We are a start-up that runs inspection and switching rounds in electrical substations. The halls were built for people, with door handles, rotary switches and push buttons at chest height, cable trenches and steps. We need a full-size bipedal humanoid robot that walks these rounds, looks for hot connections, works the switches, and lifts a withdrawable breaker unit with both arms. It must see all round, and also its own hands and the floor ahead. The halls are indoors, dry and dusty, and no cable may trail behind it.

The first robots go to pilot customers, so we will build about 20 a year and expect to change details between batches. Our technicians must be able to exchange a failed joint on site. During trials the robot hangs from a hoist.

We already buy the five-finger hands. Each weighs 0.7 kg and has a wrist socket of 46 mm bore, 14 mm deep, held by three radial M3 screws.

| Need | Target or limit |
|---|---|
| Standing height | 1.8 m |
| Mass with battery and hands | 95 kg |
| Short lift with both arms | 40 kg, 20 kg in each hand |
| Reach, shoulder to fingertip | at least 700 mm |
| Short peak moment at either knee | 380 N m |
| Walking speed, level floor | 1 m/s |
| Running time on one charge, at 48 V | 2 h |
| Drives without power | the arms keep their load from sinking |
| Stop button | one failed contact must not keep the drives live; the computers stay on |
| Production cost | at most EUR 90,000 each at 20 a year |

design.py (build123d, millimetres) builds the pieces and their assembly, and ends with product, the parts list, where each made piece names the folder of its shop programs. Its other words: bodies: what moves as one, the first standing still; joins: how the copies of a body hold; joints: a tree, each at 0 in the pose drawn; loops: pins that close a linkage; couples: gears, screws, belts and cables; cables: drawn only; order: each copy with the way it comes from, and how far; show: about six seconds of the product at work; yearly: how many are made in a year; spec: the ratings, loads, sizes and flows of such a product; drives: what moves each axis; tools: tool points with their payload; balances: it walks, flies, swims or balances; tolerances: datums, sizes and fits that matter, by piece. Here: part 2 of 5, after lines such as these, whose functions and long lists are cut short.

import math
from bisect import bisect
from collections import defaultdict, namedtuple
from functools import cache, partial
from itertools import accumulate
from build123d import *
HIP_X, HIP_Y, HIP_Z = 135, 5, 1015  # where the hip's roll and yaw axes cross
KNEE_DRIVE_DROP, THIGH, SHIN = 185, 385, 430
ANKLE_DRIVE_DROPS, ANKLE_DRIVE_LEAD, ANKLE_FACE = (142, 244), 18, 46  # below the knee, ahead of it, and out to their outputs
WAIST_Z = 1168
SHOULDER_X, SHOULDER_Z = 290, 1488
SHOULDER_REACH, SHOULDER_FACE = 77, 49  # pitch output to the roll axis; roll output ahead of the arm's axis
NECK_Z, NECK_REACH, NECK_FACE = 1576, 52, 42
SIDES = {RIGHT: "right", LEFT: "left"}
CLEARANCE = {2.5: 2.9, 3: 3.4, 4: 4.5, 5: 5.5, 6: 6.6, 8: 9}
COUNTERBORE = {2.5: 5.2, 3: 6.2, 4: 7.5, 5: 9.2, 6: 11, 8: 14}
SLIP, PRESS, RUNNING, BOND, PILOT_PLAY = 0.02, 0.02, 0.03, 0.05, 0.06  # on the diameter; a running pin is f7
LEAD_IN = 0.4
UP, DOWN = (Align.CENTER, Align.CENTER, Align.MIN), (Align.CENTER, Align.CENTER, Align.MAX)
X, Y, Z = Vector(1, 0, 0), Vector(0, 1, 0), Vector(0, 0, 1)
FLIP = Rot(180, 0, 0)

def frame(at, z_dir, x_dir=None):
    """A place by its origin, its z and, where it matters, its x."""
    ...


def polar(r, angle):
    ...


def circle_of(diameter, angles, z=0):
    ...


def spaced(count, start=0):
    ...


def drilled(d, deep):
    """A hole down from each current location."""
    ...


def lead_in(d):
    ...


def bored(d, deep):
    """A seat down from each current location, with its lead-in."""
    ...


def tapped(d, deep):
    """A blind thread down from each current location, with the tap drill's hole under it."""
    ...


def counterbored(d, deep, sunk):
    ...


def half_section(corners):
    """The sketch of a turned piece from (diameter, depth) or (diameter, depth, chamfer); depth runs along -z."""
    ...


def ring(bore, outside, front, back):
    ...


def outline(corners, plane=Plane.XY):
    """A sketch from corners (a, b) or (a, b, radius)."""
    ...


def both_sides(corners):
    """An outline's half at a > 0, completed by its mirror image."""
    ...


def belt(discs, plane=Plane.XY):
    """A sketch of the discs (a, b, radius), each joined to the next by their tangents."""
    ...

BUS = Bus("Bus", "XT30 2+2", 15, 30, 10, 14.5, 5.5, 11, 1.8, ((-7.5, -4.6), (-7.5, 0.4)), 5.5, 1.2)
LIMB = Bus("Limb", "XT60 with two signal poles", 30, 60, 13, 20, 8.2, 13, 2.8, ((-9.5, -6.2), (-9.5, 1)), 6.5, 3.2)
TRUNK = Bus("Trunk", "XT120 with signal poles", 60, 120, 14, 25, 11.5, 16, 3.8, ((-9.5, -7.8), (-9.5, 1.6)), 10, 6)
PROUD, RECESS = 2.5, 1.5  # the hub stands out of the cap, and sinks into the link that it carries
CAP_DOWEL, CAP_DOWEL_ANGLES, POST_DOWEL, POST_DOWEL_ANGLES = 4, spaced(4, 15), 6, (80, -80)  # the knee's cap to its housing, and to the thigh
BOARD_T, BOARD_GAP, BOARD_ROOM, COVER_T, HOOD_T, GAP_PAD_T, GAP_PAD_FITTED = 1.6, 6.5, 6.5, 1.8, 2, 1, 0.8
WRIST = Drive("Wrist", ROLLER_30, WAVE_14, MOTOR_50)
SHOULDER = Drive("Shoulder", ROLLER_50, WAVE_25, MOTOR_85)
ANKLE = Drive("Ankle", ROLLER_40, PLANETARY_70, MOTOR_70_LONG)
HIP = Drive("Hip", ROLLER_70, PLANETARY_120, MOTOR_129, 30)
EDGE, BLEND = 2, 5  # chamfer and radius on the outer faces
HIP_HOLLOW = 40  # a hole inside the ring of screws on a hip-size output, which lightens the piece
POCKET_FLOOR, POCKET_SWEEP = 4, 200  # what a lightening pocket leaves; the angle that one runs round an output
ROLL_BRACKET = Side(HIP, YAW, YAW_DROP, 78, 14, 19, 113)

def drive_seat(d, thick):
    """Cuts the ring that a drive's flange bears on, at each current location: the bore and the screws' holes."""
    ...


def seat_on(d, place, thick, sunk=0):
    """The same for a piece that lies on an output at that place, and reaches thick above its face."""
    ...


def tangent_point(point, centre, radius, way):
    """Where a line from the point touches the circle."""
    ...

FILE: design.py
# ---- Pelvis, in the robot's coordinates ----
DECK_TOP, DECK_T = WAIST_Z - HIP.back, 22  # the deck carries the upper body ahead of its keel
BEAM_Y, BEAM_T = HIP_Y + ROLL_BRACKET.face + HIP.back, 12
KEEL_HALF, KEEL_FRONT, KEEL_BOTTOM = 44, 88, 1045
KEEL_SCREWS = [(x, z) for x in (-33, 33) for z in (1056, 1098)]
KEEL_WALL, KEEL_POCKET, LIP_Y, LIP_T = 6, 30, -55, 8  # the keel is hollowed ahead of its threads; the deck's front lip carries only the shield
WAIST_PLUGS = (*polar(1, 75), 0)  # they face the gap beside the keel, clear of the hips
SHIELD_SCREWS = [(-62, -72), (-24, -96), (24, -96), (62, -72)]


def make_pelvis_deck():
    """Holds the waist drive."""
    with BuildPart() as deck:
        extrude(outline(both_sides([(36, -104, 15), (80, -70, 20), (80, 50, 30), (KEEL_HALF, KEEL_FRONT - 8, 15), (KEEL_HALF, BEAM_Y)]), Plane.XY.offset(DECK_TOP)), -DECK_T, dir=Z)
        extrude(outline(both_sides([(KEEL_HALF, KEEL_FRONT), (KEEL_HALF, BEAM_Y)]), Plane.XY.offset(KEEL_BOTTOM)), DECK_TOP - DECK_T - KEEL_BOTTOM, dir=Z)
        with BuildSketch(Plane.XY.offset(KEEL_BOTTOM)):
            with Locations((0, (KEEL_FRONT + BEAM_Y) / 2)):
                RectangleRounded(46, BEAM_Y - KEEL_FRONT - 2 * KEEL_WALL, 11)
        extrude(amount=DECK_TOP - KEEL_BOTTOM, mode=Mode.SUBTRACT)
        with BuildSketch(Plane.XY.offset(KEEL_BOTTOM)):
            with Locations((0, KEEL_FRONT + KEEL_WALL + KEEL_POCKET / 2)):
                RectangleRounded(2 * (KEEL_HALF - KEEL_WALL), KEEL_POCKET, 9)
        extrude(amount=DECK_TOP - DECK_T - KEEL_BOTTOM, mode=Mode.SUBTRACT)
        with BuildSketch(Plane.XY.offset(DECK_TOP - LIP_T)):
            with Locations((0, LIP_Y)):
                Rectangle(4 * HIP.radius, HIP.radius, align=(Align.CENTER, Align.MAX))
            Circle(HIP.radius + 3, mode=Mode.SUBTRACT)
            fillet([v for v in vertices() if abs(v.Y - LIP_Y) < 0.01 and abs(v.X) < HIP.radius], 9)
        extrude(amount=LIP_T - DECK_T, mode=Mode.SUBTRACT)
        with Locations(frame((0, 0, DECK_TOP), Z, WAIST_PLUGS)):
            drive_seat(HIP, DECK_T)
        with Locations(*[frame((x, BEAM_Y, z), Y) for x, z in KEEL_SCREWS]):
            tapped(6, 16)
        with Locations(*[(x, y, DECK_TOP) for x, y in SHIELD_SCREWS]):
            drilled(4, DECK_T)
    return deck.part


def make_pelvis_beam():
    """Holds both hip roll drives, behind the hips"""
    front = Plane.XZ.offset(-BEAM_Y)
    with BuildPart() as beam:
        with BuildSketch(front):
            with Locations((0, HIP_Z)):
                SlotCenterToCenter(2 * HIP_X, 2 * HIP.radius)
            add(outline(both_sides([(55, HIP_Z), (55, DECK_TOP, 5.5)])))
            add(outline(both_sides([(52, HIP_Z - 90), (30, HIP_Z - 5, 14)])), mode=Mode.SUBTRACT)
            fillet([v for v in vertices() if abs(abs(v.X) - 55) < 0.1 and abs(v.Y - HIP_Z - HIP.radius) < 0.1], 6)
        extrude(amount=-BEAM_T)
        with BuildSketch(front):  # a pocket behind the keel
            with Locations((0, (KEEL_BOTTOM + DECK_TOP) / 2)):
                RectangleRounded(48, DECK_TOP - KEEL_BOTTOM - 2 * KEEL_WALL, 6)
        extrude(amount=POCKET_FLOOR - BEAM_T, mode=Mode.SUBTRACT)
        with Locations(*[frame((side * HIP_X, BEAM_Y, HIP_Z), -Y, Z) for side in SIDES]):
            drive_seat(HIP, BEAM_T)
        with Locations(*[frame((x, BEAM_Y, z), -Y) for x, z in KEEL_SCREWS]):
            drilled(CLEARANCE[6], BEAM_T)
    return beam.part


# ---- Left thigh: the origin lies on the hip pitch axis, in the plate's inner face; x runs outward ----
SHIN_X, SHIN_T, KNEE_PLAY = 28, 38, 0.3  # the play lies between the fork and the flanges of the shin's bushes
KNEE_BOSS, CHEEK_X = (SHIN_X + way * (SHIN_T / 2 + 1 + KNEE_PLAY / 2) for way in (-1, 1))
THIGH_FLOOR, THIGH_T, THIGH_SUNK, CHEEK_T = 5, 12, 6.7, 8
KNEE_OUTPUT, POST_D, POST_SUNK = 31, 15, 6  # the knee drive's output face, and the posts under its cap
CRANK, CRANK_X, LEVER_ANGLE = 45, 21, 35  # knee crank and shin lever: radius, inner face, lean from the thigh at a straight knee
KNEE_ROD_X, KNEE_ROD_T, KNEE_ROD_EYE, ROD_PLAY = 8.8, 10.5, 16.5, 0.2
RIB_Y, RIB_SCREWS, RIB_DOWELS, RIB_DOWEL = 9, (-THIGH + 70, -THIGH + 96), (-THIGH + 59, -THIGH + 107), 6
THIGH_COVER_SCREWS = [(RIB_Y, -THIGH + 50), (RIB_Y, -THIGH + 83)]
KNEE_PIN, ROD_PIN, JOURNAL = 16, 20, 25
LEVER_FLOOR, CRANK_SUNK = 3, 6.3  # the floor that the lever's pin is screwed to; how deep the crank's screws lie
WINDOW, BEARING_PLATE_T, BEARING_PLATE_HUB, BEARING_PLATE_PCD, SPOKE = 120, 3, 7, 131, 18


def round_knee_drive(diameter, angles):
    """(y, z) of places on a circle about the knee drive's axis."""
    return [(y, z - KNEE_DRIVE_DROP) for y, z in (polar(diameter / 2, a) for a in angles)]


POSTS, POST_DOWELS = round_knee_drive(HIP.motor.pcd, HIP.mount_angles), round_knee_drive(HIP.motor.pcd, POST_DOWEL_ANGLES)
BEARING_PLATE_SCREWS = round_knee_drive(BEARING_PLATE_PCD, spaced(6))


def make_left_thigh_plate():
    side, drive = Plane.YZ, -KNEE_DRIVE_DROP
    with BuildPart() as plate:
        extrude(belt([(0, 0, 58), (0, drive, 81), (2, -THIGH + 70, 31), (0, -THIGH, 24)], side), THIGH_T, dir=X)
        chamfer(plate.faces().sort_by(Axis.X)[0].edges(), EDGE)
        extrude(outline([(-54, drive), (-12, drive), (-12, -THIGH + 46, 8), (60, -THIGH + 46), (60, -THIGH - 30), (-100, -THIGH - 30), (-100, drive - 50), (-54, drive - 50, 5)],
                        side.offset(THIGH_FLOOR)), THIGH_T, dir=X, mode=Mode.SUBTRACT)  # the knee rod's way
        with Locations(frame((THIGH_T, 0, drive), X)):
            drilled(2 * (CRANK + KNEE_ROD_EYE + 1), THIGH_T - THIGH_FLOOR)
        with BuildSketch(side):
            Circle(HIP.roller.hub / 2 + 4)
        extrude(amount=THIGH_T + RECESS)
        with BuildSketch(side.offset(THIGH_FLOOR)):
            with Locations((0, -THIGH)):
                Circle(18)
        extrude(amount=KNEE_BOSS - THIGH_FLOOR)
        with BuildSketch(side.offset(THIGH_T)):
            with Locations(*POSTS):
                Circle(POST_D / 2)
            for dowel in POST_DOWELS:
                add(belt([(*min(POSTS, key=partial(math.dist, dowel)), POST_D / 2), (*dowel, POST_D / 2 - 1.5)]))
        extrude(amount=KNEE_OUTPUT + PROUD - THIGH_T)
        with BuildSketch(side.offset(THIGH_T)):
            with Locations((RIB_Y, sum(RIB_DOWELS) / 2)):
                RectangleRounded(22, RIB_DOWELS[1] - RIB_DOWELS[0] + 13, 8)
        extrude(amount=CHEEK_X - THIGH_T)
        seat_on(HIP, frame((THIGH_T, 0, 0), -X, -Z), THIGH_T, THIGH_SUNK)
        with Locations(frame((THIGH_T, 0, 0), X)):
            drilled(HIP_HOLLOW, THIGH_T - THIGH_FLOOR)
        with Locations(frame((0, 0, drive), -X)):
            bored(WINDOW, THIGH_T)
        with Locations(frame((0, 0, -THIGH), -X)):
            bored(KNEE_PIN + SLIP, KNEE_BOSS)
        with Locations(*[frame((0, y, z), -X) for y, z in POSTS]):
            counterbored(5, KNEE_OUTPUT + PROUD, POST_SUNK)
        with Locations(*[frame((0, y, z), -X) for y, z in BEARING_PLATE_SCREWS]):
            drilled(4, THIGH_T)
        with Locations(*[frame((KNEE_OUTPUT + PROUD, y, z), X) for y, z in POST_DOWELS]):
            bored(POST_DOWEL - PRESS, POST_DOWEL + 1)
        with Locations(*[frame((CHEEK_X, RIB_Y, z), X) for z in RIB_SCREWS]):
            tapped(8, 16)
        with Locations(*[frame((CHEEK_X, RIB_Y, z), X) for z in RIB_DOWELS]):
            bored(RIB_DOWEL - PRESS, RIB_DOWEL + 1)
    return plate.part


def make_left_knee_cheek():
    """Carries the outer end of the knee pin, under the thigh cover; two dowels bring its bore into line"""
    with BuildPart() as cheek:
        extrude(belt([(0, -THIGH, 19), (RIB_Y, RIB_DOWELS[1] - 3, 12)], Plane.YZ.offset(CHEEK_X)), CHEEK_T, dir=X)
        with Locations(frame((CHEEK_X, 0, -THIGH), -X)):
            bored(KNEE_PIN + SLIP, CHEEK_T)
        with Locations(*[frame((CHEEK_X, RIB_Y, z), -X) for z in RIB_SCREWS]):
            drilled(CLEARANCE[8], CHEEK_T)
        with Locations(*[frame((CHEEK_X, RIB_Y, z), -X) for z in RIB_DOWELS]):
            bored(RIB_DOWEL + SLIP, CHEEK_T)
        with Locations(*[frame((CHEEK_X, y, z), -X) for y, z in THIGH_COVER_SCREWS]):
            drilled(4, CHEEK_T)
    return cheek.part


def bearing_plate_section():
    outside, pilot, hub = BEARING_PLATE_PCD + 8, WINDOW - 2 * SLIP, JOURNAL + 13
    return [(JOURNAL + 3, -BEARING_PLATE_T, LEAD_IN), (outside, -BEARING_PLATE_T, LEAD_IN), (outside, 0), (pilot, 0), (pilot, THIGH_FLOOR - 1, LEAD_IN), (hub, THIGH_FLOOR - 1),
            (hub, BEARING_PLATE_HUB), (JOURNAL + 3, BEARING_PLATE_HUB, LEAD_IN)]


def make_knee_bearing_plate():
    """Lies in the thigh's window, and carries the crank's journal on the far side of the rod: it takes three quarters of the rod's pull.
    The crank pin's screw swings in its front opening, toward -x. Its spokes are"""
    with BuildPart() as plate:
        revolve(half_section(bearing_plate_section()), Axis.Z)
        with BuildSketch() as openings:
            Circle(WINDOW / 2 - 5)
            Circle(JOURNAL / 2 + 9, mode=Mode.SUBTRACT)
            Rectangle(SPOKE, WINDOW, mode=Mode.SUBTRACT)
            Rectangle(WINDOW, SPOKE - 6, align=(Align.MIN, Align.CENTER), mode=Mode.SUBTRACT)
            fillet(openings.vertices(), 5.5)
        extrude(amount=BEARING_PLATE_HUB, both=True, mode=Mode.SUBTRACT)
        with Locations(*circle_of(BEARING_PLATE_PCD, spaced(6), BEARING_PLATE_T)):
            drilled(CLEARANCE[4], BEARING_PLATE_T)
    return plate.part


CRANK_T, ROD_SEAT = KNEE_OUTPUT - CRANK_X, CRANK_X - KNEE_ROD_X + ROD_PLAY
CRANK_PIN, RACE_L, RACE_NIP = 15, 12, 0.3  # the rod runs on a hardened, ground inner ring IR 15 x 20 x 12; the pin ends RACE_NIP short of it, so that the washer clamps it
RACE_SEAT, JOURNAL_COLLAR, JOURNAL_END = CRANK_T + ROD_SEAT - RACE_L, CRANK_T + 13, KNEE_OUTPUT + BEARING_PLATE_T


def make_knee_crank(stock=0.0):
    """Of steel, in one piece with its pin and its journal: the rod pulls up to 14.7 kN at 380 N m. stock: what is left on the journal for grinding."""
    pin_end = RACE_SEAT + RACE_L - RACE_NIP
    with BuildPart() as crank:
        extrude(belt([(0, 0, HIP.pilot / 2 + 2), (CRANK, 0, 15)], Plane.XY.offset(-RECESS)), CRANK_T + RECESS, dir=Z)
        for x, collar, seat, d, top, lead in ((0, JOURNAL + 8, JOURNAL_COLLAR, JOURNAL - RUNNING + stock, JOURNAL_END, 0.5 + stock / 2), (CRANK, ROD_PIN - 0.5, RACE_SEAT, CRANK_PIN - SLIP, pin_end, 0.5)):
            with Locations((x, 0, 0)):
                Cylinder(collar / 2, seat, align=UP)
                Cylinder(d / 2, top, align=UP)
            chamfer([edge for edge in crank.edges(Select.LAST).filter_by(GeomType.CIRCLE) if abs(edge.arc_center.Z - top) < 0.01], lead)
        seat_on(HIP, Pos(), CRANK_T, CRANK_SUNK)
        with Locations((0, 0, JOURNAL_END)):
            drilled(13, JOURNAL_END)
        with Locations((CRANK, 0, pin_end)):
            tapped(8, 11.5)
    return crank.part


def make_knee_rod():
    """Closes the parallelogram of crank and shin lever; it is in tension when the leg carries the robot."""
    length, eye, half = THIGH - KNEE_DRIVE_DROP, KNEE_ROD_EYE, 7
    with BuildPart() as rod:
        with BuildSketch() as shape:
            with Locations((0, 0), (length, 0)):
                Circle(eye)
            Rectangle(length, 2 * half, align=(Align.MIN, Align.CENTER))
            fillet([v for v in shape.vertices() if abs(abs(v.Y) - half) < 0.01], 15)
        extrude(amount=KNEE_ROD_T)
        with Locations((0, 0, KNEE_ROD_T), (length, 0, KNEE_ROD_T)):
            bored(ROD_PIN + 3, KNEE_ROD_T)
    return rod.part


LEVER_SEAT, PIN_THREAD = SHIN_X + SHIN_T / 2 - LEVER_FLOOR - CRANK_X, (8, 16)


def lever_pin_section():
    return [(0, -2.5), (ROD_PIN + 6, -2.5, 0.5), (ROD_PIN + 6, 0), (ROD_PIN - RUNNING, 0), (ROD_PIN - RUNNING, ROD_SEAT + LEVER_SEAT, 0.5), (0, ROD_SEAT + LEVER_SEAT)]


def make_pin(section, thread):
    """A ground pin with a thread (size, depth) in its end."""
    with BuildPart() as pin:
        revolve(half_section(section), Axis.Z)
        with Locations(Pos(0, 0, -section[-1][1]) * FLIP):
            tapped(*thread)
    return pin.part


def make_lever_pin():
    """Bonded into the shin's lever, and screwed to the floor of its seat."""
    return make_pin(lever_pin_section(), PIN_THREAD)


def knee_pin_section():
    end = CHEEK_X + CHEEK_T
    return [(0, -3), (24, -3, 1), (24, 0), (KNEE_PIN - RUNNING, 0), (KNEE_PIN - RUNNING, end, 0.5), (0, end)]


def make_knee_pin():
    return make_pin(knee_pin_section(), PIN_THREAD)


# ---- Left shin: the origin lies on the knee axis, in the shin's middle plane ----
ANKLE_FORK, CROSS, CROSS_LONG, END_PLAY, PITCH_PIN, ROLL_PIN, ANKLE_EYE = 26, 24, 44, 0.1, 16, 10, 14
ANKLE_CRANK, ANKLE_CRANK_T, ANKLE_CRANK_SUNK, ANKLE_BOSS, ANKLE_BOSS_D = 55, 5, 1, 13, 18  # radius, thickness, how deep its screws lie, and the boss under its pin
BALL_BORE, BALL_WIDE, BALL_SLEEVE, BALL_NIP, BALL_THREAD = 10, 20, 12.5, 0.3, (6, 13)  # a rod end's ball sits on a pin that is BALL_NIP shorter, and is clamped to that pin's shoulder
ANKLE_ROD_X = ANKLE_FACE + ANKLE_BOSS + BALL_WIDE / 2
SHIN_RING = SHIN_T / 2 + ANKLE_FACE - ANKLE.back
KNEE_COVER_SCREWS, SHIN_COVER_SCREWS = [(-12, -38), (-34, -84)], [(-35, -308), (-8, -362)]
SHIN_WINDOWS = [  # they lighten it, and leave a wall of 3 round the drives' pockets
    [(10, -45), (10, -76), (21, -103), (-22, -83), (-27, -76), (-42, -76), (-23, -45)],
    [(23, -284), (10, -324), (9, -355), (-17, -355), (-35, -322), (-26, -302)],
    *([(way * y - ANKLE_DRIVE_LEAD, z - sum(ANKLE_DRIVE_DROPS) / 2) for y, z in ((49, 29), (49, -29), (25, 0))] for way in (1, -1)),
]


def make_left_shin():
    half, lever = SHIN_T / 2, polar(CRANK, 90 + LEVER_ANGLE)
    upper, lower = ANKLE_DRIVE_DROPS
    front, rear = -ANKLE_DRIVE_LEAD - 54, -ANKLE_DRIVE_LEAD + 54
    with BuildPart() as shin:
        with BuildSketch(Plane.YZ.offset(-half)) as shape:
            add(outline([(16, 0), (16, -70, 40), (rear, -upper + 34, 45), (rear, -lower - 30, 45), (16, -lower - 80, 40), (ANKLE_EYE, -SHIN), (-ANKLE_EYE, -SHIN), (-22, -lower - 115, 60),
                         (front, -lower - 26, 50), (front, -upper + 26, 50), (-16, -22, 40), (-16, 0)]))
            Circle(16)
            with Locations((0, -SHIN)):
                Circle(ANKLE_EYE)
        extrude(amount=SHIN_T)
        with BuildSketch(Plane.YZ.offset(CRANK_X - SHIN_X)):
            add(belt([(0, 0, 16), (*lever, 15)]))
            Rectangle(16, 9, align=Align.MAX)
            fillet(vertices().sort_by_distance((-16, -5, 0))[0], 8)
        extrude(amount=half + SHIN_X - CRANK_X)
        with BuildSketch(Plane.XZ):
            with Locations((0, -SHIN)):
                RectangleRounded(ANKLE_FORK, 92, 8)
        extrude(amount=40, both=True, mode=Mode.SUBTRACT)
        for way, drop in zip((1, -1), ANKLE_DRIVE_DROPS):  # the upper drive faces outward, the lower one inward
            with Locations(frame((way * half, -ANKLE_DRIVE_LEAD, -drop), way * X)):
                drilled(2 * ANKLE.radius + 1, SHIN_T - SHIN_RING)
            with Locations(frame((way * (ANKLE_FACE - ANKLE.back), -ANKLE_DRIVE_LEAD, -drop), way * X, Y)):
                drive_seat(ANKLE, SHIN_T)
        for window in SHIN_WINDOWS:
            extrude(outline([(y, z, 5.5) for y, z in window], Plane.YZ), half, both=True, mode=Mode.SUBTRACT)
        for y, z, d in ((0, 0, KNEE_PIN + 2), (*lever, CLEARANCE[8]), (0, -SHIN, PITCH_PIN + 2)):
            with Locations(frame((half, y, z), X)):
                drilled(d, SHIN_T)
        with Locations(*[frame((way * half, 0, 0), way * X) for way in (1, -1)]):
            lead_in(KNEE_PIN + 2)
        with Locations(frame((CRANK_X - SHIN_X, *lever), -X)):
            bored(ROD_PIN + SLIP, LEVER_SEAT)
        with Locations(*[frame((way * half, y, z), way * X) for way in (1, -1) for y, z in KNEE_COVER_SCREWS + SHIN_COVER_SCREWS]):
            tapped(4, 10)
    return shin.part


def make_ankle_crank():
    """Of steel, in one piece with the pin for its rod end: the rod pulls 2.3 kN at 125 N m, and twice that in a deep crouch."""
    top = ANKLE_BOSS + BALL_WIDE - BALL_NIP
    with BuildPart() as crank:
        extrude(belt([(0, 0, ANKLE.roller.hub / 2 + 1.5), (ANKLE_CRANK, 0, ANKLE_BOSS_D / 2 + 2)], Plane.XY.offset(-RECESS)), ANKLE_CRANK_T + RECESS, dir=Z)
        with Locations((ANKLE_CRANK, 0, 0)):
            Cylinder(ANKLE_BOSS_D / 2, ANKLE_BOSS, align=UP)
            Cylinder((BALL_BORE - SLIP) / 2, top, align=UP)
        chamfer(crank.faces().sort_by(Axis.Z)[-1].edges(), LEAD_IN)
        seat_on(ANKLE, Pos(), ANKLE_CRANK_T, ANKLE_CRANK_SUNK)
        with Locations((0, 0, ANKLE_CRANK_T)):
            drilled(17, ANKLE_CRANK_T)
        with Locations((ANKLE_CRANK, 0, top)):
            tapped(*BALL_THREAD)
    return crank.part


ROD_END_REACH, ROD_END_BITE, ANKLE_ROD_D, ANKLE_ROD_THREAD = 43, 15, 10, 25


def ankle_rod_span(drop):
    """From ball to ball: as long as from the drive to the ankle."""
    return math.hypot(ANKLE_DRIVE_LEAD, SHIN - drop)


def ankle_rod_length(drop):
    return round(ankle_rod_span(drop) - 2 * (ROD_END_REACH - ROD_END_BITE))


def make_ankle_rod(drop):
    with BuildPart() as rod:
        Cylinder(ANKLE_ROD_D / 2, ankle_rod_length(drop), align=UP)
    return rod.part


# ---- Ankle and foot: the origin lies where the ankle's axes cross ----
ANKLE_HEIGHT, SOLE_T, FOOT_T, SENSOR_T, YOKE_T, SENSOR_D, SENSOR_PCD = 74, 5, 10, 27, 10, 76, 56
SENSOR_TOP = -ANKLE_HEIGHT + SOLE_T + FOOT_T + SENSOR_T
LUG, LUG_T, HEEL_SHAFT, HEEL_EYE = 11, 8, 18, 14
LUG_FACE = CROSS_LONG / 2 + 1  # the yoke's two lugs begin here
ROLL_PIN_L, PULLER_THREAD = 2 * (LUG_FACE + LUG_T), (5, 10)
PITCH_PIN_HOLE = ROLL_PIN + 0.2  # across it, for the roll pin
LOCK_SCREW, LOCK_SUNK, HEEL_SUNK, HEEL_THREAD = 5, 5.5, 1.5, 8  # the screws that lock the ankle's pins and the heel shaft
FOOT = both_sides([(42, -165, 32), (56, -90, 120), (44, 85, 28)])  # the soles' outline


def make_ankle_cross():
    """A pin-and-block joint: the roll pin passes through the block and through the pitch pin"""
    with BuildPart() as cross:
        Box(CROSS - END_PLAY, CROSS_LONG - END_PLAY, CROSS)
        for d, length, way in ((PITCH_PIN, CROSS, X), (ROLL_PIN, CROSS_LONG, -Y)):
            with Locations(frame(way * (length - END_PLAY) / 2, way)):
                bored(d, length)
    return cross.part


def ankle_pin_section(d, length, stock=0.0):
    """stock: what is left for grinding."""
    return [(0, 0), (d - RUNNING + stock, 0, 0.5 + stock / 2), (d - RUNNING + stock, length, 0.5 + stock / 2), (0, length)]


def make_ankle_pitch_pin():
    """The roll pin, through its cross hole, keeps it from turning and from coming out; the lock screw lies on its axis."""
    with BuildPart() as pin:
        revolve(half_section(ankle_pin_section(PITCH_PIN, SHIN_T)), Axis.Z)
        with Locations(frame((PITCH_PIN, 0, -SHIN_T / 2), X)):
            drilled(PITCH_PIN_HOLE, 2 * PITCH_PIN)
        counterbored(LOCK_SCREW, SHIN_T / 2, LOCK_SUNK)
    return pin.part


def make_ankle_roll_pin():
    """The lock screw goes into the thread across its middle. It is turned into line, and drawn, by the thread in its front end."""
    with BuildPart() as pin:
        revolve(half_section(ankle_pin_section(ROLL_PIN, ROLL_PIN_L)), Axis.Z)
        tapped(*PULLER_THREAD)
        with Locations(frame((ROLL_PIN, 0, -ROLL_PIN_L / 2), X)):
            drilled(LOCK_SCREW, 2 * ROLL_PIN)
    return pin.part


def make_foot_yoke():
    """The roll pin's rear bore is blind, and leaves the heel shaft's eye whole."""
    base = SENSOR_TOP + YOKE_T
    with BuildPart() as yoke:
        with BuildSketch(Plane.XY.offset(SENSOR_TOP)):
            add(belt([(0, 0, SENSOR_D / 2), (0, ANKLE_CRANK, math.ceil(math.hypot(LUG, HEEL_EYE)))]))
        extrude(amount=YOKE_T)
        with BuildSketch(Plane.XZ.offset(LUG_FACE)):
            Circle(LUG)
            Rectangle(2 * LUG, -base, align=(Align.CENTER, Align.MAX))
        extrude(amount=LUG_T)
        with BuildSketch(Plane.YZ):
            with BuildLine():
                slope = tangent_point(Vector(LUG_FACE, LUG), Vector(ANKLE_CRANK, 0), HEEL_EYE, -1)
                Polyline(slope, (LUG_FACE, LUG), (LUG_FACE, base), (ANKLE_CRANK + HEEL_EYE, base), (ANKLE_CRANK + HEEL_EYE, 0))
                RadiusArc((ANKLE_CRANK + HEEL_EYE, 0), slope, -HEEL_EYE)
            make_face()
        extrude(amount=LUG, both=True)
        with Locations(frame((0, -ROLL_PIN_L / 2, 0), -Y)):
            drilled(ROLL_PIN + 2, ROLL_PIN_L + 2)
        with Locations(frame((LUG, ANKLE_CRANK, 0), X)):
            bored(HEEL_SHAFT, 2 * LUG)
        with Locations(frame((0, ANKLE_CRANK + HEEL_EYE, 0), Y)):
            counterbored(LOCK_SCREW, HEEL_EYE, HEEL_SUNK)
        with Locations(*circle_of(SENSOR_PCD, spaced(4, 45), base)):
            counterbored(5, YOKE_T, 5.3)
    return yoke.part


HEEL_SHOULDER = ANKLE_ROD_X - BALL_WIDE / 2
HEEL_END = HEEL_SHOULDER + BALL_WIDE - BALL_NIP


def heel_shaft_section():
    seat, pin, shoulder = HEEL_SHAFT - SLIP, BALL_BORE - SLIP, BALL_SLEEVE + 1
    end = [(seat - 0.5, LUG + 3), (shoulder, HEEL_SHOULDER), (pin, HEEL_SHOULDER), (pin, HEEL_END, LEAD_IN), (0, HEEL_END)]
    return [(d, -depth, *rest) for d, depth, *rest in end[::-1]] + [(seat, -LUG), (seat, LUG), (seat + 3, LUG), (seat + 3, LUG + 2), *end]


def make_heel_shaft():
    """Its ends are the pins for the two rod ends. It slides into the yoke up to its collar, with retaining compound; a screw from behind locks it."""
    with BuildPart() as shaft:
        revolve(half_section(heel_shaft_section()), Axis.Z)
        with Locations(Pos(0, 0, HEEL_END), Pos(0, 0, -HEEL_END) * FLIP):
            tapped(*BALL_THREAD)
        with Locations(frame((HEEL_SHAFT / 2, 0, 0), X)):
            tapped(LOCK_SCREW, HEEL_THREAD)
    return shaft.part


def make_foot_plate():
    bottom = SOLE_T - ANKLE_HEIGHT
    with BuildPart() as plate:
        extrude(outline(FOOT, Plane.XY.offset(bottom)), FOOT_T, dir=Z)
        chamfer(plate.faces().sort_by(Axis.Z)[-1].edges(), EDGE)
        with BuildSketch(Plane.XY.offset(bottom + 4)):
            with Locations((-21, -100), (21, -100)):
                RectangleRounded(32, 96, 11)
        extrude(amount=FOOT_T, mode=Mode.SUBTRACT)
        with Locations((0, 0, bottom + FOOT_T)):
            drilled(SENSOR_PCD - 20, FOOT_T)  # between sensor and sole
        with Locations(*[p * FLIP for p in circle_of(SENSOR_PCD, spaced(4, 45), bottom)]):
            counterbored(5, FOOT_T, 5.3)
    return plate.part


def make_sole():
    with BuildPart() as sole:
        extrude(outline(FOOT), SOLE_T, dir=Z)
        with Locations(*circle_of(SENSOR_PCD, spaced(4, 45), SOLE_T)):
            drilled(10, SOLE_T)
    return sole.part


# ---- Torso frame, in the robot's coordinates; it lies under the shells ----
FRAME_Y, FRAME_T, FRAME_HALF, FRAME_TOP = 68, 8, 88, 1540
FRAME_FACE = FRAME_Y + FRAME_T
BASE_BOTTOM, BASE_TOP, BASE_SUNK = WAIST_Z - RECESS, WAIST_Z + 12, 7.5
FLANK_T, FLANK_BOTTOM, FLANK_TOP = 10, BASE_TOP + 0.3, 1320  # it stands clear of the base
MOUNT_X, MOUNT_T, MOUNT_BOTTOM, MOUNT_TOP = SHOULDER_X - SHOULDER_REACH - SHOULDER.back, 14, 1424, 1548
NECK_DECK_TOP, NECK_DECK_T = NECK_Z - WRIST.back, 12
BASE_SCREWS = [(x, WAIST_Z + 5) for x in range(-75, 76, 30)]
FLANK_SCREWS = [(side * (FRAME_HALF - FLANK_T / 2), z) for side in SIDES for z in (1215, 1300)]
MOUNT_SCREWS = [(side * (MOUNT_X - MOUNT_T / 2), z) for side in SIDES for z in (1436, 1472, 1528)]
NECK_DECK_SCREWS = [(x, NECK_DECK_TOP - NECK_DECK_T / 2) for x in (-28, 28)]
FRAME_SCREWS = BASE_SCREWS + FLANK_SCREWS + MOUNT_SCREWS + NECK_DECK_SCREWS
# Each plate between the frames is located on the rear frame, by a round hole and a slot that lies along its two dowels.
# The front frame is located in the same way on the base alone; its other screws have play in their holes
FRAME_DOWEL, DOWEL_SLOT = 4, 6
BASE_DOWELS, NECK_DECK_DOWELS = [(x, BASE_SCREWS[0][1]) for x in (-60, 60)], [(x, NECK_DECK_SCREWS[0][1]) for x in (-17, 17)]
FLANK_DOWELS = [(side * (FRAME_HALF - FLANK_T / 2), z) for side in SIDES for z in (1195, 1311)]
MOUNT_DOWELS = [(side * (MOUNT_X - MOUNT_T / 2), z) for side in SIDES for z in (1446, 1518)]
FRONT_SCREWS = FRAME_SCREWS + MOUNT_DOWELS  # in front, two more screws in each shoulder mount take the dowels' share of the arm's moment
RACK_SCREWS = [(x, z) for x in (-60, 60) for z in (1362, 1458)]  # power board behind, converter in front
BAR_SCREWS = [(-26, 1484), (26, 1484)]  # inertial unit
CHEST_SCREWS, BELLY_SCREWS = [(MOUNT_X, 1454), (MOUNT_X, 1508)], [(FRAME_HALF + 2, 1232), (FRAME_HALF + 2, 1280)]  # in the frame's edges
BACK_SCREWS = [(side * x, z) for side in SIDES for x, z in ((71, 1242), (70, 1320), (79, 1380), (90, 1500))]
YOKE_SCREW_Y = 45
COMPUTER_SCREWS = [(y, z) for y in (-36, 14) for z in (1205, 1285)]
BATTERY, BATTERY_EAR_Z = (140, 140, 166), 1256
FRAME_POCKET, FLANK_POCKET = 5, 7  # deep, in the inner faces of their rails
BATTERY_SCREWS = [(x, BATTERY_EAR_Z + z) for x in (-79.5, 79.5) for z in (-10, 10)]


def in_frame_edge(screws):
    return [frame((side * x, -FRAME_Y - FRAME_T / 2, z), side * X) for side in SIDES for x, z in screws]


def make_torso_frame(front):
    """The battery slides out through the front one; the rear one carries the power board and the back."""
    bay = (BASE_TOP + BATTERY[2] / 2 + 0.2, BATTERY[0] + 1, BATTERY[2] + 1, 8)
    windows = (bay, (1418, 104, 88, 14)) if front else ((1245, 120, 110, 14), (1415, 104, 150, 14))
    pockets = [(side * 82, 1514, 84, 38) if front else (side * 82, 1520, 84, 26) for side in SIDES] + [(0, 1360.5, 100, 17) if front else (0, 1320, 120, 26)]
    threads = [(4, RACK_SCREWS + BAR_SCREWS), (5, BATTERY_SCREWS)] if front else [(4, RACK_SCREWS + BACK_SCREWS)]
    pins = [Vector(x, 0 if front else -FRAME_T, z) for x, z in (BASE_DOWELS if front else BASE_DOWELS + FLANK_DOWELS + MOUNT_DOWELS + NECK_DECK_DOWELS)]  # on the inner face
    inward = Y if front else -Y
    with BuildPart() as plate:
        with BuildSketch(Plane.XZ):
            add(outline(both_sides([(FRAME_HALF + 2, BASE_BOTTOM, 5), (FRAME_HALF + 2, 1335, 40), (MOUNT_X, 1420, 20), (MOUNT_X, FRAME_TOP, 5)])))
            for z, *size in windows:
                with Locations((0, z)):
                    RectangleRounded(*size, mode=Mode.SUBTRACT)
            for side in SIDES:
                add(outline([(side * x, z, 8) for x, z in ((72, 1398), (104, 1398), (122, 1428), (122, 1488), (72, 1488))]), mode=Mode.SUBTRACT)
        extrude(amount=FRAME_T)
        with BuildSketch(Plane.XZ.offset(0 if front else FRAME_T - FRAME_POCKET)):
            for x, z, *size in pockets:
                with Locations((x, z)):
                    RectangleRounded(*size, 8)
        extrude(amount=FRAME_POCKET, mode=Mode.SUBTRACT)
        for d, places in [(CLEARANCE[5], FRONT_SCREWS if front else FRAME_SCREWS), *threads]:
            with Locations(*[frame((x, 0, z), Y) for x, z in places]):
                drilled(d, FRAME_T)
        for first, second in zip(pins[::2], pins[1::2]):
            with Locations(frame(first, inward)):
                bored(FRAME_DOWEL + SLIP, FRAME_T)
            with BuildSketch(Plane(frame(second, inward, second - first))):
                SlotOverall(DOWEL_SLOT, FRAME_DOWEL + SLIP)
            extrude(amount=-FRAME_T, mode=Mode.SUBTRACT)
            chamfer([edge for edge in plate.edges(Select.LAST) if abs(edge.center().Y - second.Y) < 0.01], LEAD_IN)
        if front:
            with Locations(*[Pos(0, FRAME_Y, 0) * p for p in in_frame_edge(CHEST_SCREWS + BELLY_SCREWS)]):
                tapped(4, 9)
    return plate.part


def in_plate_edges(behind, ahead=()):
    return [frame((x, way * FRAME_Y, z), way * Y) for way, places in ((1, behind), (-1, ahead)) for x, z in places]


def edge_holes(screws, dowels, front_screws=(), front_dowels=()):
    """For the frames: screws in both edges, dowels in the back edge, and what the front edge has besides."""
    with Locations(*in_plate_edges(screws, [*screws, *front_screws])):
        tapped(5, 12)
    with Locations(*in_plate_edges(dowels, front_dowels)):
        drilled(FRAME_DOWEL - PRESS, FRAME_DOWEL + 1)


def make_torso_base():
    with BuildPart() as base:
        with Locations((0, 0, BASE_BOTTOM)):
            Box(2 * FRAME_HALF, 2 * FRAME_Y, BASE_TOP - BASE_BOTTOM, align=UP)
        with BuildSketch(Plane.XY.offset(BASE_BOTTOM)):
            with Locations((-61, 0), (61, 0)):
                RectangleRounded(26, 88, 8)
        extrude(amount=BASE_TOP - BASE_BOTTOM, mode=Mode.SUBTRACT)
        seat_on(HIP, Pos(0, 0, WAIST_Z), BASE_TOP - WAIST_Z, BASE_SUNK)
        with Locations((0, 0, BASE_TOP)):
            drilled(HIP_HOLLOW, BASE_TOP - WAIST_Z)
        edge_holes(BASE_SCREWS, BASE_DOWELS, front_dowels=BASE_DOWELS)
    return base.part


def make_left_flank():
    """Ties the two frames, and carries a computer; drawn about its middle plane."""
    with BuildPart() as flank:
        with Locations((0, 0, FLANK_BOTTOM)):
            Box(FLANK_T, 2 * FRAME_Y, FLANK_TOP - FLANK_BOTTOM, align=UP)
        with BuildSketch(Plane.YZ):
            with Locations((0, 1245)):
                RectangleRounded(104, 56, 12)
        extrude(amount=FLANK_T, both=True, mode=Mode.SUBTRACT)
        with BuildSketch(Plane.YZ.offset(-FLANK_T / 2)):
            for z, high in ((1192, 13), (1303, 23)):
                with Locations((0, z)):
                    RectangleRounded(104, high, 6)
        extrude(amount=FLANK_POCKET, mode=Mode.SUBTRACT)
        with Locations(*[frame((-FLANK_T / 2, y, z), -X) for y, z in COMPUTER_SCREWS]):
            counterbored(4, FLANK_T, 4.3)
        edge_holes([(0, z) for _, z in FLANK_SCREWS[:2]], [(0, z) for _, z in FLANK_DOWELS[:2]])
    return flank.part


def make_shoulder_mount():
    """Holds a shoulder pitch drive and a lifting eye; drawn about its middle plane."""
    with BuildPart() as mount:
        with Locations((0, 0, MOUNT_BOTTOM)):
            Box(MOUNT_T, 2 * FRAME_Y, MOUNT_TOP - MOUNT_BOTTOM, align=UP)
        with Locations(frame((MOUNT_T / 2, 0, SHOULDER_Z), X, Y)):
            drive_seat(SHOULDER, MOUNT_T)
        pins = [(0, z) for _, z in MOUNT_DOWELS[:2]]
        edge_holes([(0, z) for _, z in MOUNT_SCREWS[:3]], pins, front_screws=pins)
        with Locations((0, 0, MOUNT_TOP)):
            drilled(8, MOUNT_TOP - SHOULDER_Z)
        with Locations((0, -YOKE_SCREW_Y, MOUNT_TOP), (0, YOKE_SCREW_Y, MOUNT_TOP)):
            tapped(4, 9)
    return mount.part

def make_neck_deck():
    with BuildPart() as deck:
        with Locations((0, 0, NECK_DECK_TOP)):
            Box(80, 2 * FRAME_Y, NECK_DECK_T, align=DOWN)
        with Locations(frame((0, 0, NECK_DECK_TOP), Z, Y)):
            drive_seat(WRIST, NECK_DECK_T)
        with BuildSketch(Plane.XY.offset(NECK_DECK_TOP)):
            with Locations((0, -44), (0, 44)):
                SlotOverall(60, 17)
        extrude(amount=-NECK_DECK_T, mode=Mode.SUBTRACT)
        edge_holes(NECK_DECK_SCREWS, NECK_DECK_DOWELS)
    return deck.part


POWER_BOARD_Z, POWER_BOARD_GAP = 1410, 6
POWER_BOARD = both_sides([(68, 56, 4), (68, -66, 4), (54, -88, 4)])

# Its sockets: x toward the robot's right, y up. Lying ones with the way they face; standing ones on top (1) or underneath (-1)
POWER_OUTLETS = {"right arm": (LIMB, 65, 28, 0), "left arm": (LIMB, -65, 28, 180), "neck": (BUS, -65, 2, 180),
                 "right leg": (TRUNK, 40, -85, -90), "left leg": (TRUNK, -40, -85, -90), "waist": (LIMB, 0, -85, -90)}
POWER_PORTS = {"battery": (0, 6, "Main", -1), "converter": (0, 34, "Signal", -1), "vision supply": (-30, 46, "Signal", -1), "motion supply": (16, 46, "Signal", -1), "buses": (34, 46, "Signal", -1),
               "stop": (-16, 46, "Signal", 1), "left fan": (-20, -80, "Signal", 1), "right fan": (20, -80, "Signal", 1)}
CONTACTOR, CONTACTORS = (38, 30, 40), ((-24, 180), (-55, 0))  # two in series: the y of each, and how it is turned
POLE_HOLE, POLE_PINS = 1.8, [(x, y) for x in (-1.4, 1.4) for y in (-1.4, 1.4)]  # a heavy pole has four
MAIN_PINS, CONTACTOR_PINS = [(x + pole, y) for pole in (-4.5, 4.5) for x, y in POLE_PINS], [(x + pole, y + 6) for pole in (12, -12) for x, y in POLE_PINS]


def make_power_board():
    with BuildPart() as board:
        with BuildSketch():
            add(outline(POWER_BOARD))
            with Locations(*[(x, z - POWER_BOARD_Z) for x, z in RACK_SCREWS]):
                Circle(2.15, mode=Mode.SUBTRACT)
            poles = [(Pos(*POWER_PORTS["battery"][:2]), MAIN_PINS, POLE_HOLE), *((Pos(0, y) * Rot(0, 0, a), CONTACTOR_PINS, POLE_HOLE) for y, a in CONTACTORS)]
            for place, pins, hole in poles + [(Pos(x, y) * Rot(0, 0, a), bus.pins, bus.hole) for bus, x, y, a in POWER_OUTLETS.values()]:
                with Locations(*[place * Pos(*pin) for pin in pins]):
                    Circle(hole / 2, mode=Mode.SUBTRACT)
        extrude(amount=BOARD_T, dir=Z)
    return board.part


# ---- Head, in the robot's coordinates ----
HEAD_Z, PAD_TOP, PAD_T, HEAD_CHEEK_T = NECK_Z + NECK_REACH, 1693, 9, 8
SENSOR_PLATE_T, SENSOR_BEND, SENSOR_FRONT, SENSOR_LEG = 4, 4, -106, 64
PAD_SCREWS, HELMET_SCREWS, FACE_SCREWS = [(x, y) for x in (-16, 16) for y in (-2, 16)], [(-32, 2), (32, 2)], [(-45, -78), (45, -78)]
LIDAR_Y, LIDAR_PCD, CAMERA_SCREW_X, THERMAL_SCREW_X = -62, 50, 47.5, 9
LIDAR_RISE, LIDAR_BORE = 22, 42  # the ring under the lidar; its lead comes down through the bore
CAMERA_TILT, SENSOR_SLANT = 15, 30  # the depth camera looks down, to see the hands and the floor ahead
CAMERA_DROP, THERMAL_DROP = 9, 43  # down the slant, and down the leg below it
THERMAL_LENS, THERMAL_LONG = 10, 25  # its germanium lens ends in a hole of the visor, which is opaque to heat rays


def make_head_bracket():
    """Inside the helmet"""
    half, outer = WRIST.roller.hub / 2 + 5, -NECK_FACE - HEAD_CHEEK_T
    with BuildPart() as bracket:
        with BuildSketch(Plane.YZ.offset(outer)):
            with Locations((0, HEAD_Z)):
                Circle(half)
                Rectangle(2 * half, PAD_TOP - HEAD_Z, align=(Align.CENTER, Align.MIN))
        extrude(amount=HEAD_CHEEK_T + RECESS)
        with Locations((outer, 0, PAD_TOP)):
            Box(NECK_FACE - outer, 2 * half, PAD_T, align=(Align.MIN, Align.CENTER, Align.MAX))
        seat_on(WRIST, frame((-NECK_FACE, 0, HEAD_Z), -X, Z), HEAD_CHEEK_T)
        with Locations(*[(x, y, PAD_TOP) for x, y in PAD_SCREWS + HELMET_SCREWS]):
            drilled(4, PAD_T)
    return bracket.part


SENSOR_HALF, SENSOR_WAIST, SENSOR_EDGE = 53, 17, SENSOR_FRONT + SENSOR_PLATE_T + SENSOR_BEND
SENSOR_TOP_OUTLINE = both_sides([(SENSOR_HALF, SENSOR_EDGE), (SENSOR_HALF, -20, 10), (38, 23, 6)])
SENSOR_SLANT_OUTLINE = both_sides([(SENSOR_HALF, 0), (SENSOR_HALF, -CAMERA_DROP - 8, 4), (SENSOR_WAIST, -CAMERA_DROP - 12, 5), (SENSOR_WAIST, -SENSOR_SLANT)])
SENSOR_LEG_OUTLINE = both_sides([(SENSOR_WAIST, 0), (SENSOR_WAIST, 6 - SENSOR_LEG, 6)])
LIDAR_SCREWS = [(x, y + LIDAR_Y) for x, y in (polar(LIDAR_PCD / 2, a) for a in spaced(3, -90))]
SENSOR_TOP_HOLES = [(*p, CLEARANCE[4]) for p in PAD_SCREWS + HELMET_SCREWS] + [(*p, CLEARANCE[3]) for p in LIDAR_SCREWS] + [(*p, 4) for p in FACE_SCREWS] + [(0, LIDAR_Y, 14)]
SENSOR_SLANT_HOLES = [(side * CAMERA_SCREW_X, -CAMERA_DROP, CLEARANCE[4]) for side in SIDES] + [(0, -CAMERA_DROP - 5, 9)]
SENSOR_LEG_HOLES = [(side * THERMAL_SCREW_X, -THERMAL_DROP, CLEARANCE[3]) for side in SIDES] + [(0, 9 - THERMAL_DROP, 7)]
# The axes of the two bends, and the outer faces of slant and leg: their origin lies on the upper edge, y points up and z forward
FIRST_BEND = Pos(0, SENSOR_EDGE, PAD_TOP - SENSOR_BEND)
SENSOR_SLANT_FACE = FIRST_BEND * Rot(90 + CAMERA_TILT, 0, 0) * Pos(0, 0, SENSOR_BEND + SENSOR_PLATE_T)
SECOND_BEND = SENSOR_SLANT_FACE * Pos(0, -SENSOR_SLANT, SENSOR_BEND)
SENSOR_LEG_FACE = SECOND_BEND * Rot(-CAMERA_TILT, 0, 0) * Pos(0, 0, -SENSOR_BEND)
CAMERA_PLACE, THERMAL_PLACE = SENSOR_SLANT_FACE * Pos(0, -CAMERA_DROP, 0), SENSOR_LEG_FACE * Pos(0, -THERMAL_DROP, 0)


def make_sensor_plate():
    """Carries the lidar on top, the depth camera on its slant and the thermal camera on its leg"""
    t, r, top = SENSOR_PLATE_T, SENSOR_BEND, Pos(0, 0, PAD_TOP + SENSOR_PLATE_T)
    with BuildPart() as plate:
        for face, corners, holes in ((top, SENSOR_TOP_OUTLINE, SENSOR_TOP_HOLES), (SENSOR_SLANT_FACE, SENSOR_SLANT_OUTLINE, SENSOR_SLANT_HOLES), (SENSOR_LEG_FACE, SENSOR_LEG_OUTLINE, SENSOR_LEG_HOLES)):
            extrude(outline(corners, Plane(face)), t, dir=-Plane(face).z_dir)
            for x, y, d in holes:
                with Locations(face * Pos(x, y, 0)):
                    drilled(d, t)
        for bend, way, half, angle in ((FIRST_BEND, 1, SENSOR_HALF, 90 + CAMERA_TILT), (SECOND_BEND, -1, SENSOR_WAIST, CAMERA_TILT)):
            with BuildSketch(Plane(bend * frame((0, 0, way * (r + t / 2)), Y, X))) as edge:
                Rectangle(2 * half, t)
            revolve(edge.sketch, Axis(bend.position, way * X), angle)
    return plate.part


def make_lidar_spacer():
    """Lifts the lidar's window above the helmet's ears, and leads its heat to the sensor plate."""
    with BuildPart() as spacer:
        revolve(half_section(ring(LIDAR_BORE, LIDAR_D, -LIDAR_RISE, 0)), Axis.Z)
        with Locations(*[(x, y - LIDAR_Y, LIDAR_RISE) for x, y in LIDAR_SCREWS]):
            drilled(CLEARANCE[3], LIDAR_RISE)
    return spacer.part


ADAPTER_D, ADAPTER_T, ADAPTER_SCREW_Z, ADAPTER_ANGLES = 46, 14, 8, (0, 112.5, 247.5)


def hand_adapter_section():
    return [(WRIST.pilot + PILOT_PLAY, RECESS), (WRIST.pilot + PILOT_PLAY, 0), (10, 0), (10, -ADAPTER_T), (ADAPTER_D - PILOT_PLAY, -ADAPTER_T, 0.8), (ADAPTER_D - PILOT_PLAY, RECESS, LEAD_IN)]


def adapter_screws(diameter):
    return [frame((*polar(diameter / 2, a), ADAPTER_SCREW_Z), (*polar(1, a), 0)) for a in ADAPTER_ANGLES]


def make_hand_adapter():
    """The spigot that the hand's wrist socket slips over"""
    with BuildPart() as adapter:
        revolve(half_section(hand_adapter_section()), Axis.Z)
        seat_on(WRIST, Pos(), ADAPTER_T, 6)
        with Locations(*adapter_screws(ADAPTER_D)):
            tapped(3, 6)
    return adapter.part


# ---- Lofted bodies for the shells ----
def section(x, y0, y1, z0, z1, n, mid, slope, side):
    """The outline across X at x: y0 to y1 wide at height mid, z0 to z1 high. n: 2 an ellipse, 3 full, 6 nearly square; (above, below) if they differ. Both halves lean in from mid by slope, the draft."""
    y, half, edges = (y0 + y1) / 2, (y1 - y0) / 2, []
    for high, power in zip((z1 - mid, z0 - mid), n if isinstance(n, tuple) else (n, n)):
        if abs(high) < 1e-6:
            edges.append(Edge.make_line((x, y1, mid), (x, y0, mid)))
            continue
        lean = min(slope * abs(high), 0.6 * half)
        turns = [k * math.pi / 400 for k in range(401)]
        rise = [abs(math.sin(t)) ** (2 / power) if 0 < k < 400 else 0 for k, t in enumerate(turns)]
        fine = [Vector(x, y + (half - lean * r) * math.copysign(abs(math.cos(t)) ** (2 / power), math.cos(t)), mid + high * r) for t, r in zip(turns, rise)]
        run = [0, *accumulate((b - a).length for a, b in zip(fine, fine[1:]))]
        spots = [(bisect(run, s := run[-1] * k / 12) - 1, s) for k in range(1, 12)]
        points = [fine[0], *(fine[i] + (fine[i + 1] - fine[i]) * ((s - run[i]) / (run[i + 1] - run[i])) for i, s in spots), fine[-1]]
        ways = [Vector(0, -lean, way * high).normalized() * (run[-1] / 12) for way in (1, -1)]
        edges.append(Edge.make_spline(points, ways, parameters=list(range(13)), scale=False))
    return Wire([edges[side < 0], Edge.make_line((x, y0, mid), (x, y1, mid))] if side else edges)


def rounded(s, depth, how):
    """Rows that close the end s over depth: a "dome", a barrel about "y" or "z" (which narrows at its tip, for draft), or "flat" with an edge of that radius."""
    x, y0, y1, z0, z1, n, mid = s
    y, out = (y0 + y1) / 2, []
    for f in (0.12, 0.2, 0.3, 0.4, 0.5, 0.6, 0.7, 0.8, 0.87, 0.93, 0.97, 0.99, 1):
        fy, fz = {"dome": (f, f), "y": (1, f), "z": (f, 1 - (1 - f) ** 4 * 1.3), "flat": (1, 1)}[how]
        edge = abs(depth) * (1 - f) * (how == "flat")
        out.append((x + depth * (1 - math.sqrt(1 - f * f)), y + (y0 - y) * fy + edge, y + (y1 - y) * fy - edge, mid + (z0 - mid) * fz + edge, mid + (z1 - mid) * fz - edge, n, mid))
    return out


def even(rows):
    """Rows at even steps, on curves that pass through the given ones and never overshoot them: a loft through uneven sections bulges."""
    flat = [(*r[:5], *(r[5] if isinstance(r[5], tuple) else (r[5], r[5])), r[6]) for r in rows]
    steps = [math.hypot(b[0] - a[0], max(abs(v - u) for u, v in zip(a[1:5], b[1:5]))) for a, b in zip(flat, flat[1:])]
    rates = [[(v - u) / h for u, v in zip(a, b)] for a, b, h in zip(flat, flat[1:], steps)]
    slopes = [rates[0], *([2 * p * q / (p + q) if p * q > 0 else 0 for p, q in zip(a, b)] for a, b in zip(rates, rates[1:])), rates[-1]]
    out, count = [], min(max(round(sum(steps) / 15), 20), 40)
    for i in range(count):
        s, k = i * sum(steps) / (count - 1), 0
        while k < len(steps) - 1 and s > steps[k]:
            s, k = s - steps[k], k + 1
        t, h = s / steps[k], steps[k]
        r = [(1 + 2 * t) * (1 - t) ** 2 * a + t * (1 - t) ** 2 * h * p + t * t * (3 - 2 * t) * b + t * t * (t - 1) * h * q for a, b, p, q in zip(flat[k], flat[k + 1], slopes[k], slopes[k + 1])]
        out.append((*r[:5], (r[5], r[6]), r[7]))
    return out


def laid(rows, wall, start, end, past):
    rows = [(*r[:5], r[5] if len(r) > 5 else 2.5, r[6] if len(r) > 6 else (r[3] + r[4]) / 2) for r in rows]
    if wall:
        slope = lambda k, i: (rows[min(k + 1, len(rows) - 1)][i] - rows[max(k - 1, 0)][i]) / (rows[min(k + 1, len(rows) - 1)][0] - rows[max(k - 1, 0)][0])
        rows = [(r[0], *(r[i] + wall * math.hypot(1, slope(k, i)) * (1 if i % 2 else -1) for i in range(1, 5)), *r[5:]) for k, r in enumerate(rows)]
    for way, how in ((1, start), (-1, end)):
        first, rest = (rows[0], rows[1:]) if way > 0 else (rows[-1], rows[-2::-1])
        first = (first[0] + way * (wall if how else -past * bool(wall)), *first[1:])
        rows = ((rounded(first, way * max(how[0] - wall, 1), how[1]) if how else [first]) + rest)[::way]
    return even(rows)


def body(rows, wall=0.0, start=None, end=None, side=0, past=1.0, draft=1.5, at=Plane.XY):
    """A smooth solid along X through rows (x, y0, y1, z0, z1, n, mid); n and mid may be left off; mid = z0 (a flat bottom) is for solid bodies with square or dome ends only.
    start, end: (depth, "dome", "y", "z" or "flat") closes that end inside the first or last x, round or with an edge radius, and the next row lies further in than depth; None cuts it square and leaves it open.
    With wall: the room inside, which runs past an open end. side: 1 or -1 gives only what lies above or below mid; a room then reaches 1 past it, so that a half shell is the one less the other. at: where X, Y and Z lie."""
    rows = [(*r[:6], r[6] - side * bool(wall)) for r in laid(rows, wall, start, end, past)]
    near = [(rows[max(k - 1, 0)], rows[min(k + 1, len(rows) - 1)]) for k in range(len(rows))]
    steep = [min(math.hypot(1, max(abs(b[1] - a[1]), abs(b[2] - a[2])) / (b[0] - a[0])), 4) for a, b in near]
    return Solid.make_loft([at * section(*r, math.tan(math.radians(draft)) * s, side) for r, s in zip(rows, steep)])


# ---- Shells, printed in PA12 ----
WALL, BOSS_D, BOSS_FLOOR = 2.6, 13, 4
FRONT = Plane(origin=(0, 0, 0), x_dir=Z, z_dir=-Y)  # rows: height, the two sides, then how far forward they begin and end
BEHIND = Plane(origin=(0, 0, 0), x_dir=Z, z_dir=Y)


def centred(rows, mid=None):
    """Rows (height, half width, from, to, fullness) of a symmetric body; with mid, of a half shell that opens there."""
    return [(z, -half, half, a, b, n, *([] if mid is None else [mid])) for z, half, a, b, n in rows]


CHEST = centred([(1304, 95, 0, 124, 4.4), (1345, 112, 0, 137, 4.2), (1400, 143, 0, 146, 3.7), (1440, 162, 0, 147, 3.4), (1475, 164, 0, 144, 3.4), (1520, 157, 0, 130, 3.7), (1551, 151, 0, 112, 4)], 62)
BELLY = centred([(1168, 94, 0, 122, 4.2), (1185, 101, 0, 129, 4.4), (1260, 101, 0, 132, 4.4), (1332, 98, 0, 128, 4.4)], 62)
ARCH = (104, 1306, 1328)  # where chest meets belly: half width, height at the sides and in the middle
BACK = centred([(1222, 84, 0, 128, 4.5), (1290, 94, 0, 140, 4.5), (1420, 118, 0, 142, 4.5), (1500, 120, 0, 138, 4.5), (1547, 112, 0, 128, 4.5)], FRAME_FACE + 2)
SHIELD = centred([(922, 10, 0, 112, 2), (945, 27, 0, 122, 2), (990, 52, 0, 132, 2.1), (1035, 72, 0, 138, 2.2), (1062, 103, 0, 140, 2.6), (1090, 104, 0, 133, 3), (1115, 96, 0, 120, 3.2)])
SHIELD_OPENS = (100, 98, 92, 82, 58, 52, 52)
HELMET = [(1568, -30, 30, 42, 104, 2.4), (1586, -53, 53, 2, 118, 2.4), (1615, -73, 73, -44, 125, 2.5), (1655, -82, 82, -56, 126, 2.8), (1685, -80, 80, -52, 121, 3.2), (1706, -74, 74, -44, 114, 3.5)]
HELMET_SEAM, VISOR = LIDAR_Y, both_sides([(27, 1589, 5), (32, 1638, 4)])
MASK, MASK_DEEP = both_sides([(31, 1582, 6), (41, 1622, 20), (70, 1664, 10), (90, 1668)]), 2.5  # the face lies deeper than the cheeks, below the brow
EAR = [(1660, 64, 79, -5, 58, 2.6), (1700, 66, 83, 20, 60, 2.6), (1725, 70, 83, 41, 64, 2.6)]  # it ends below the lidar's window
THIGH_COVER = [(-THIGH - 4, 50, 70, -14, 20, 2.6), (-THIGH + 30, 40, 76, -28, 30, 2.8), (-THIGH + 85, 20, 100, -46, 56, 3), (-THIGH + 140, 8, 124, -64, 76, 3.2)]
KNEE_COVER = centred([(-150, 31, 0, 81, 3.5), (-115, 36, 0, 84, 2.8), (-75, 39, 0, 77, 2.6), (-30, 34, 0, 56, 2.6), (-4, 25, 0, 38, 2.6)])
SHIN_COVER = [(-402, -27, 27, -26, 30, 3.2), (-350, -32, 32, -33, 50, 3.2), (-300, -38, 38, -46, 78, 3.6), (-280, -38, 38, -50, 86, 3.6)]


def hollow(rows, **words):
    return body(rows, draft=0, **words) - body(rows, WALL, draft=0, **words)


def bosses(places, rows, reach=90, **words):
    """Screw bosses from each place up to the shell, and the wells and holes in them."""
    with BuildPart() as posts:
        with Locations(*places):
            Cylinder(BOSS_D / 2, reach, align=UP)
        add(body(rows, WALL / 2, draft=0, **words), mode=Mode.INTERSECT)
    with BuildPart() as wells:
        with Locations(*places):
            Cylinder(CLEARANCE[4] / 2, BOSS_FLOOR, align=UP)
        with Locations(*[p * Pos(0, 0, BOSS_FLOOR) for p in places]):
            Cylinder(COUNTERBORE[4] / 2 + 0.5, reach, align=UP)
    return posts.part, wells.part


def on_frame(screws, way):
    return [frame((x, way * FRAME_FACE, z), way * Y) for x, z in screws]


def under_arch(gap):
    half, low, high = ARCH
    with BuildSketch(Plane.XZ) as arch:
        with BuildLine():
            ThreePointArc((-half, low + gap), (0, high + gap), (half, low + gap))
            Polyline((half, low + gap), (half, WAIST_Z - 10), (-half, WAIST_Z - 10), (-half, low + gap))
        make_face()
    return arch.sketch


def make_left_chest_shell():  # in halves that fit the printer
    """The two halves are bonded along the seam down the chest's middle."""
    words = dict(side=1, at=FRONT, end=(6, "flat"))
    posts, wells = bosses(in_frame_edge(CHEST_SCREWS), CHEST, **words)
    with BuildPart() as flange:
        with Locations((0, -130, 1432)):
            Box(6, 60, 206)
        add(body(CHEST, WALL / 2, draft=0, **words), mode=Mode.INTERSECT)
        add(body(CHEST, 9, draft=0, **words), mode=Mode.SUBTRACT)
    with BuildPart() as seam:
        with Locations((0, -130, 1425)):
            Box(3, 60, 220)
        add(body(CHEST, 1.1, draft=0, **words), mode=Mode.SUBTRACT)
    with BuildPart() as shell:
        add(hollow(CHEST, **words))
        add([posts, flange.part])
        add(wells, mode=Mode.SUBTRACT)
        add(seam.part, mode=Mode.SUBTRACT)
        extrude(under_arch(0.5), 160, dir=-Y, mode=Mode.SUBTRACT)
        with Locations((0, 0, FRAME_TOP)):
            Box(2 * MOUNT_X + 1, 2 * FRAME_FACE + 1, 20, align=UP, mode=Mode.SUBTRACT)
        split(bisect_by=Plane.YZ)
    return shell.part


BELLY_NOTCH = 18


def belly_notches(wide, floor):
    """From each screw forward round the belly's edge; floor: how far out from the frame they begin."""
    with BuildPart() as notches:
        for side in SIDES:
            with BuildSketch(Plane.YZ.offset(side * (BELLY_SCREWS[0][0] + floor))):
                with Locations(*[(-FRAME_Y - FRAME_T / 2 - 40, z) for _, z in BELLY_SCREWS]):
                    SlotCenterToCenter(80, wide)
            extrude(amount=side * 20)
    return notches.part


def make_belly_shell():
    """Its four screws lie in notches in its sides."""
    words = dict(side=1, at=FRONT, start=(6, "flat"))
    with BuildPart() as linings:
        add(belly_notches(BELLY_NOTCH + 2 * WALL, 0))
        add(body(BELLY, WALL / 2, draft=0, **words), mode=Mode.INTERSECT)
        split(bisect_by=Plane.XZ.offset(BELLY[0][6]))
    with BuildPart() as shell:
        add(hollow(BELLY, **words))
        add(linings.part)
        add(belly_notches(BELLY_NOTCH, BOSS_FLOOR), mode=Mode.SUBTRACT)
        with Locations(*[p * FLIP for p in in_frame_edge(BELLY_SCREWS)]):
            drilled(CLEARANCE[4], BOSS_FLOOR)
        extrude(under_arch(0), 160, dir=-Y, mode=Mode.INTERSECT)
        with Locations((0, 0, WAIST_Z)):
            Box(2 * FRAME_HALF + 5, 2 * FRAME_FACE + 14, 30, mode=Mode.SUBTRACT)
    return shell.part


BACK_SEAM, STOP_Z, STOP_Y, FAN_Z, FAN_X, FAN_Y, FAN_PITCH = 1352, 1503, 136, 1258, 33, 122, 50
FAN_SCREWS = [(side * FAN_X + way * FAN_PITCH / 2 * side, FAN_Z + way * FAN_PITCH / 2) for side in SIDES for way in (1, -1)]
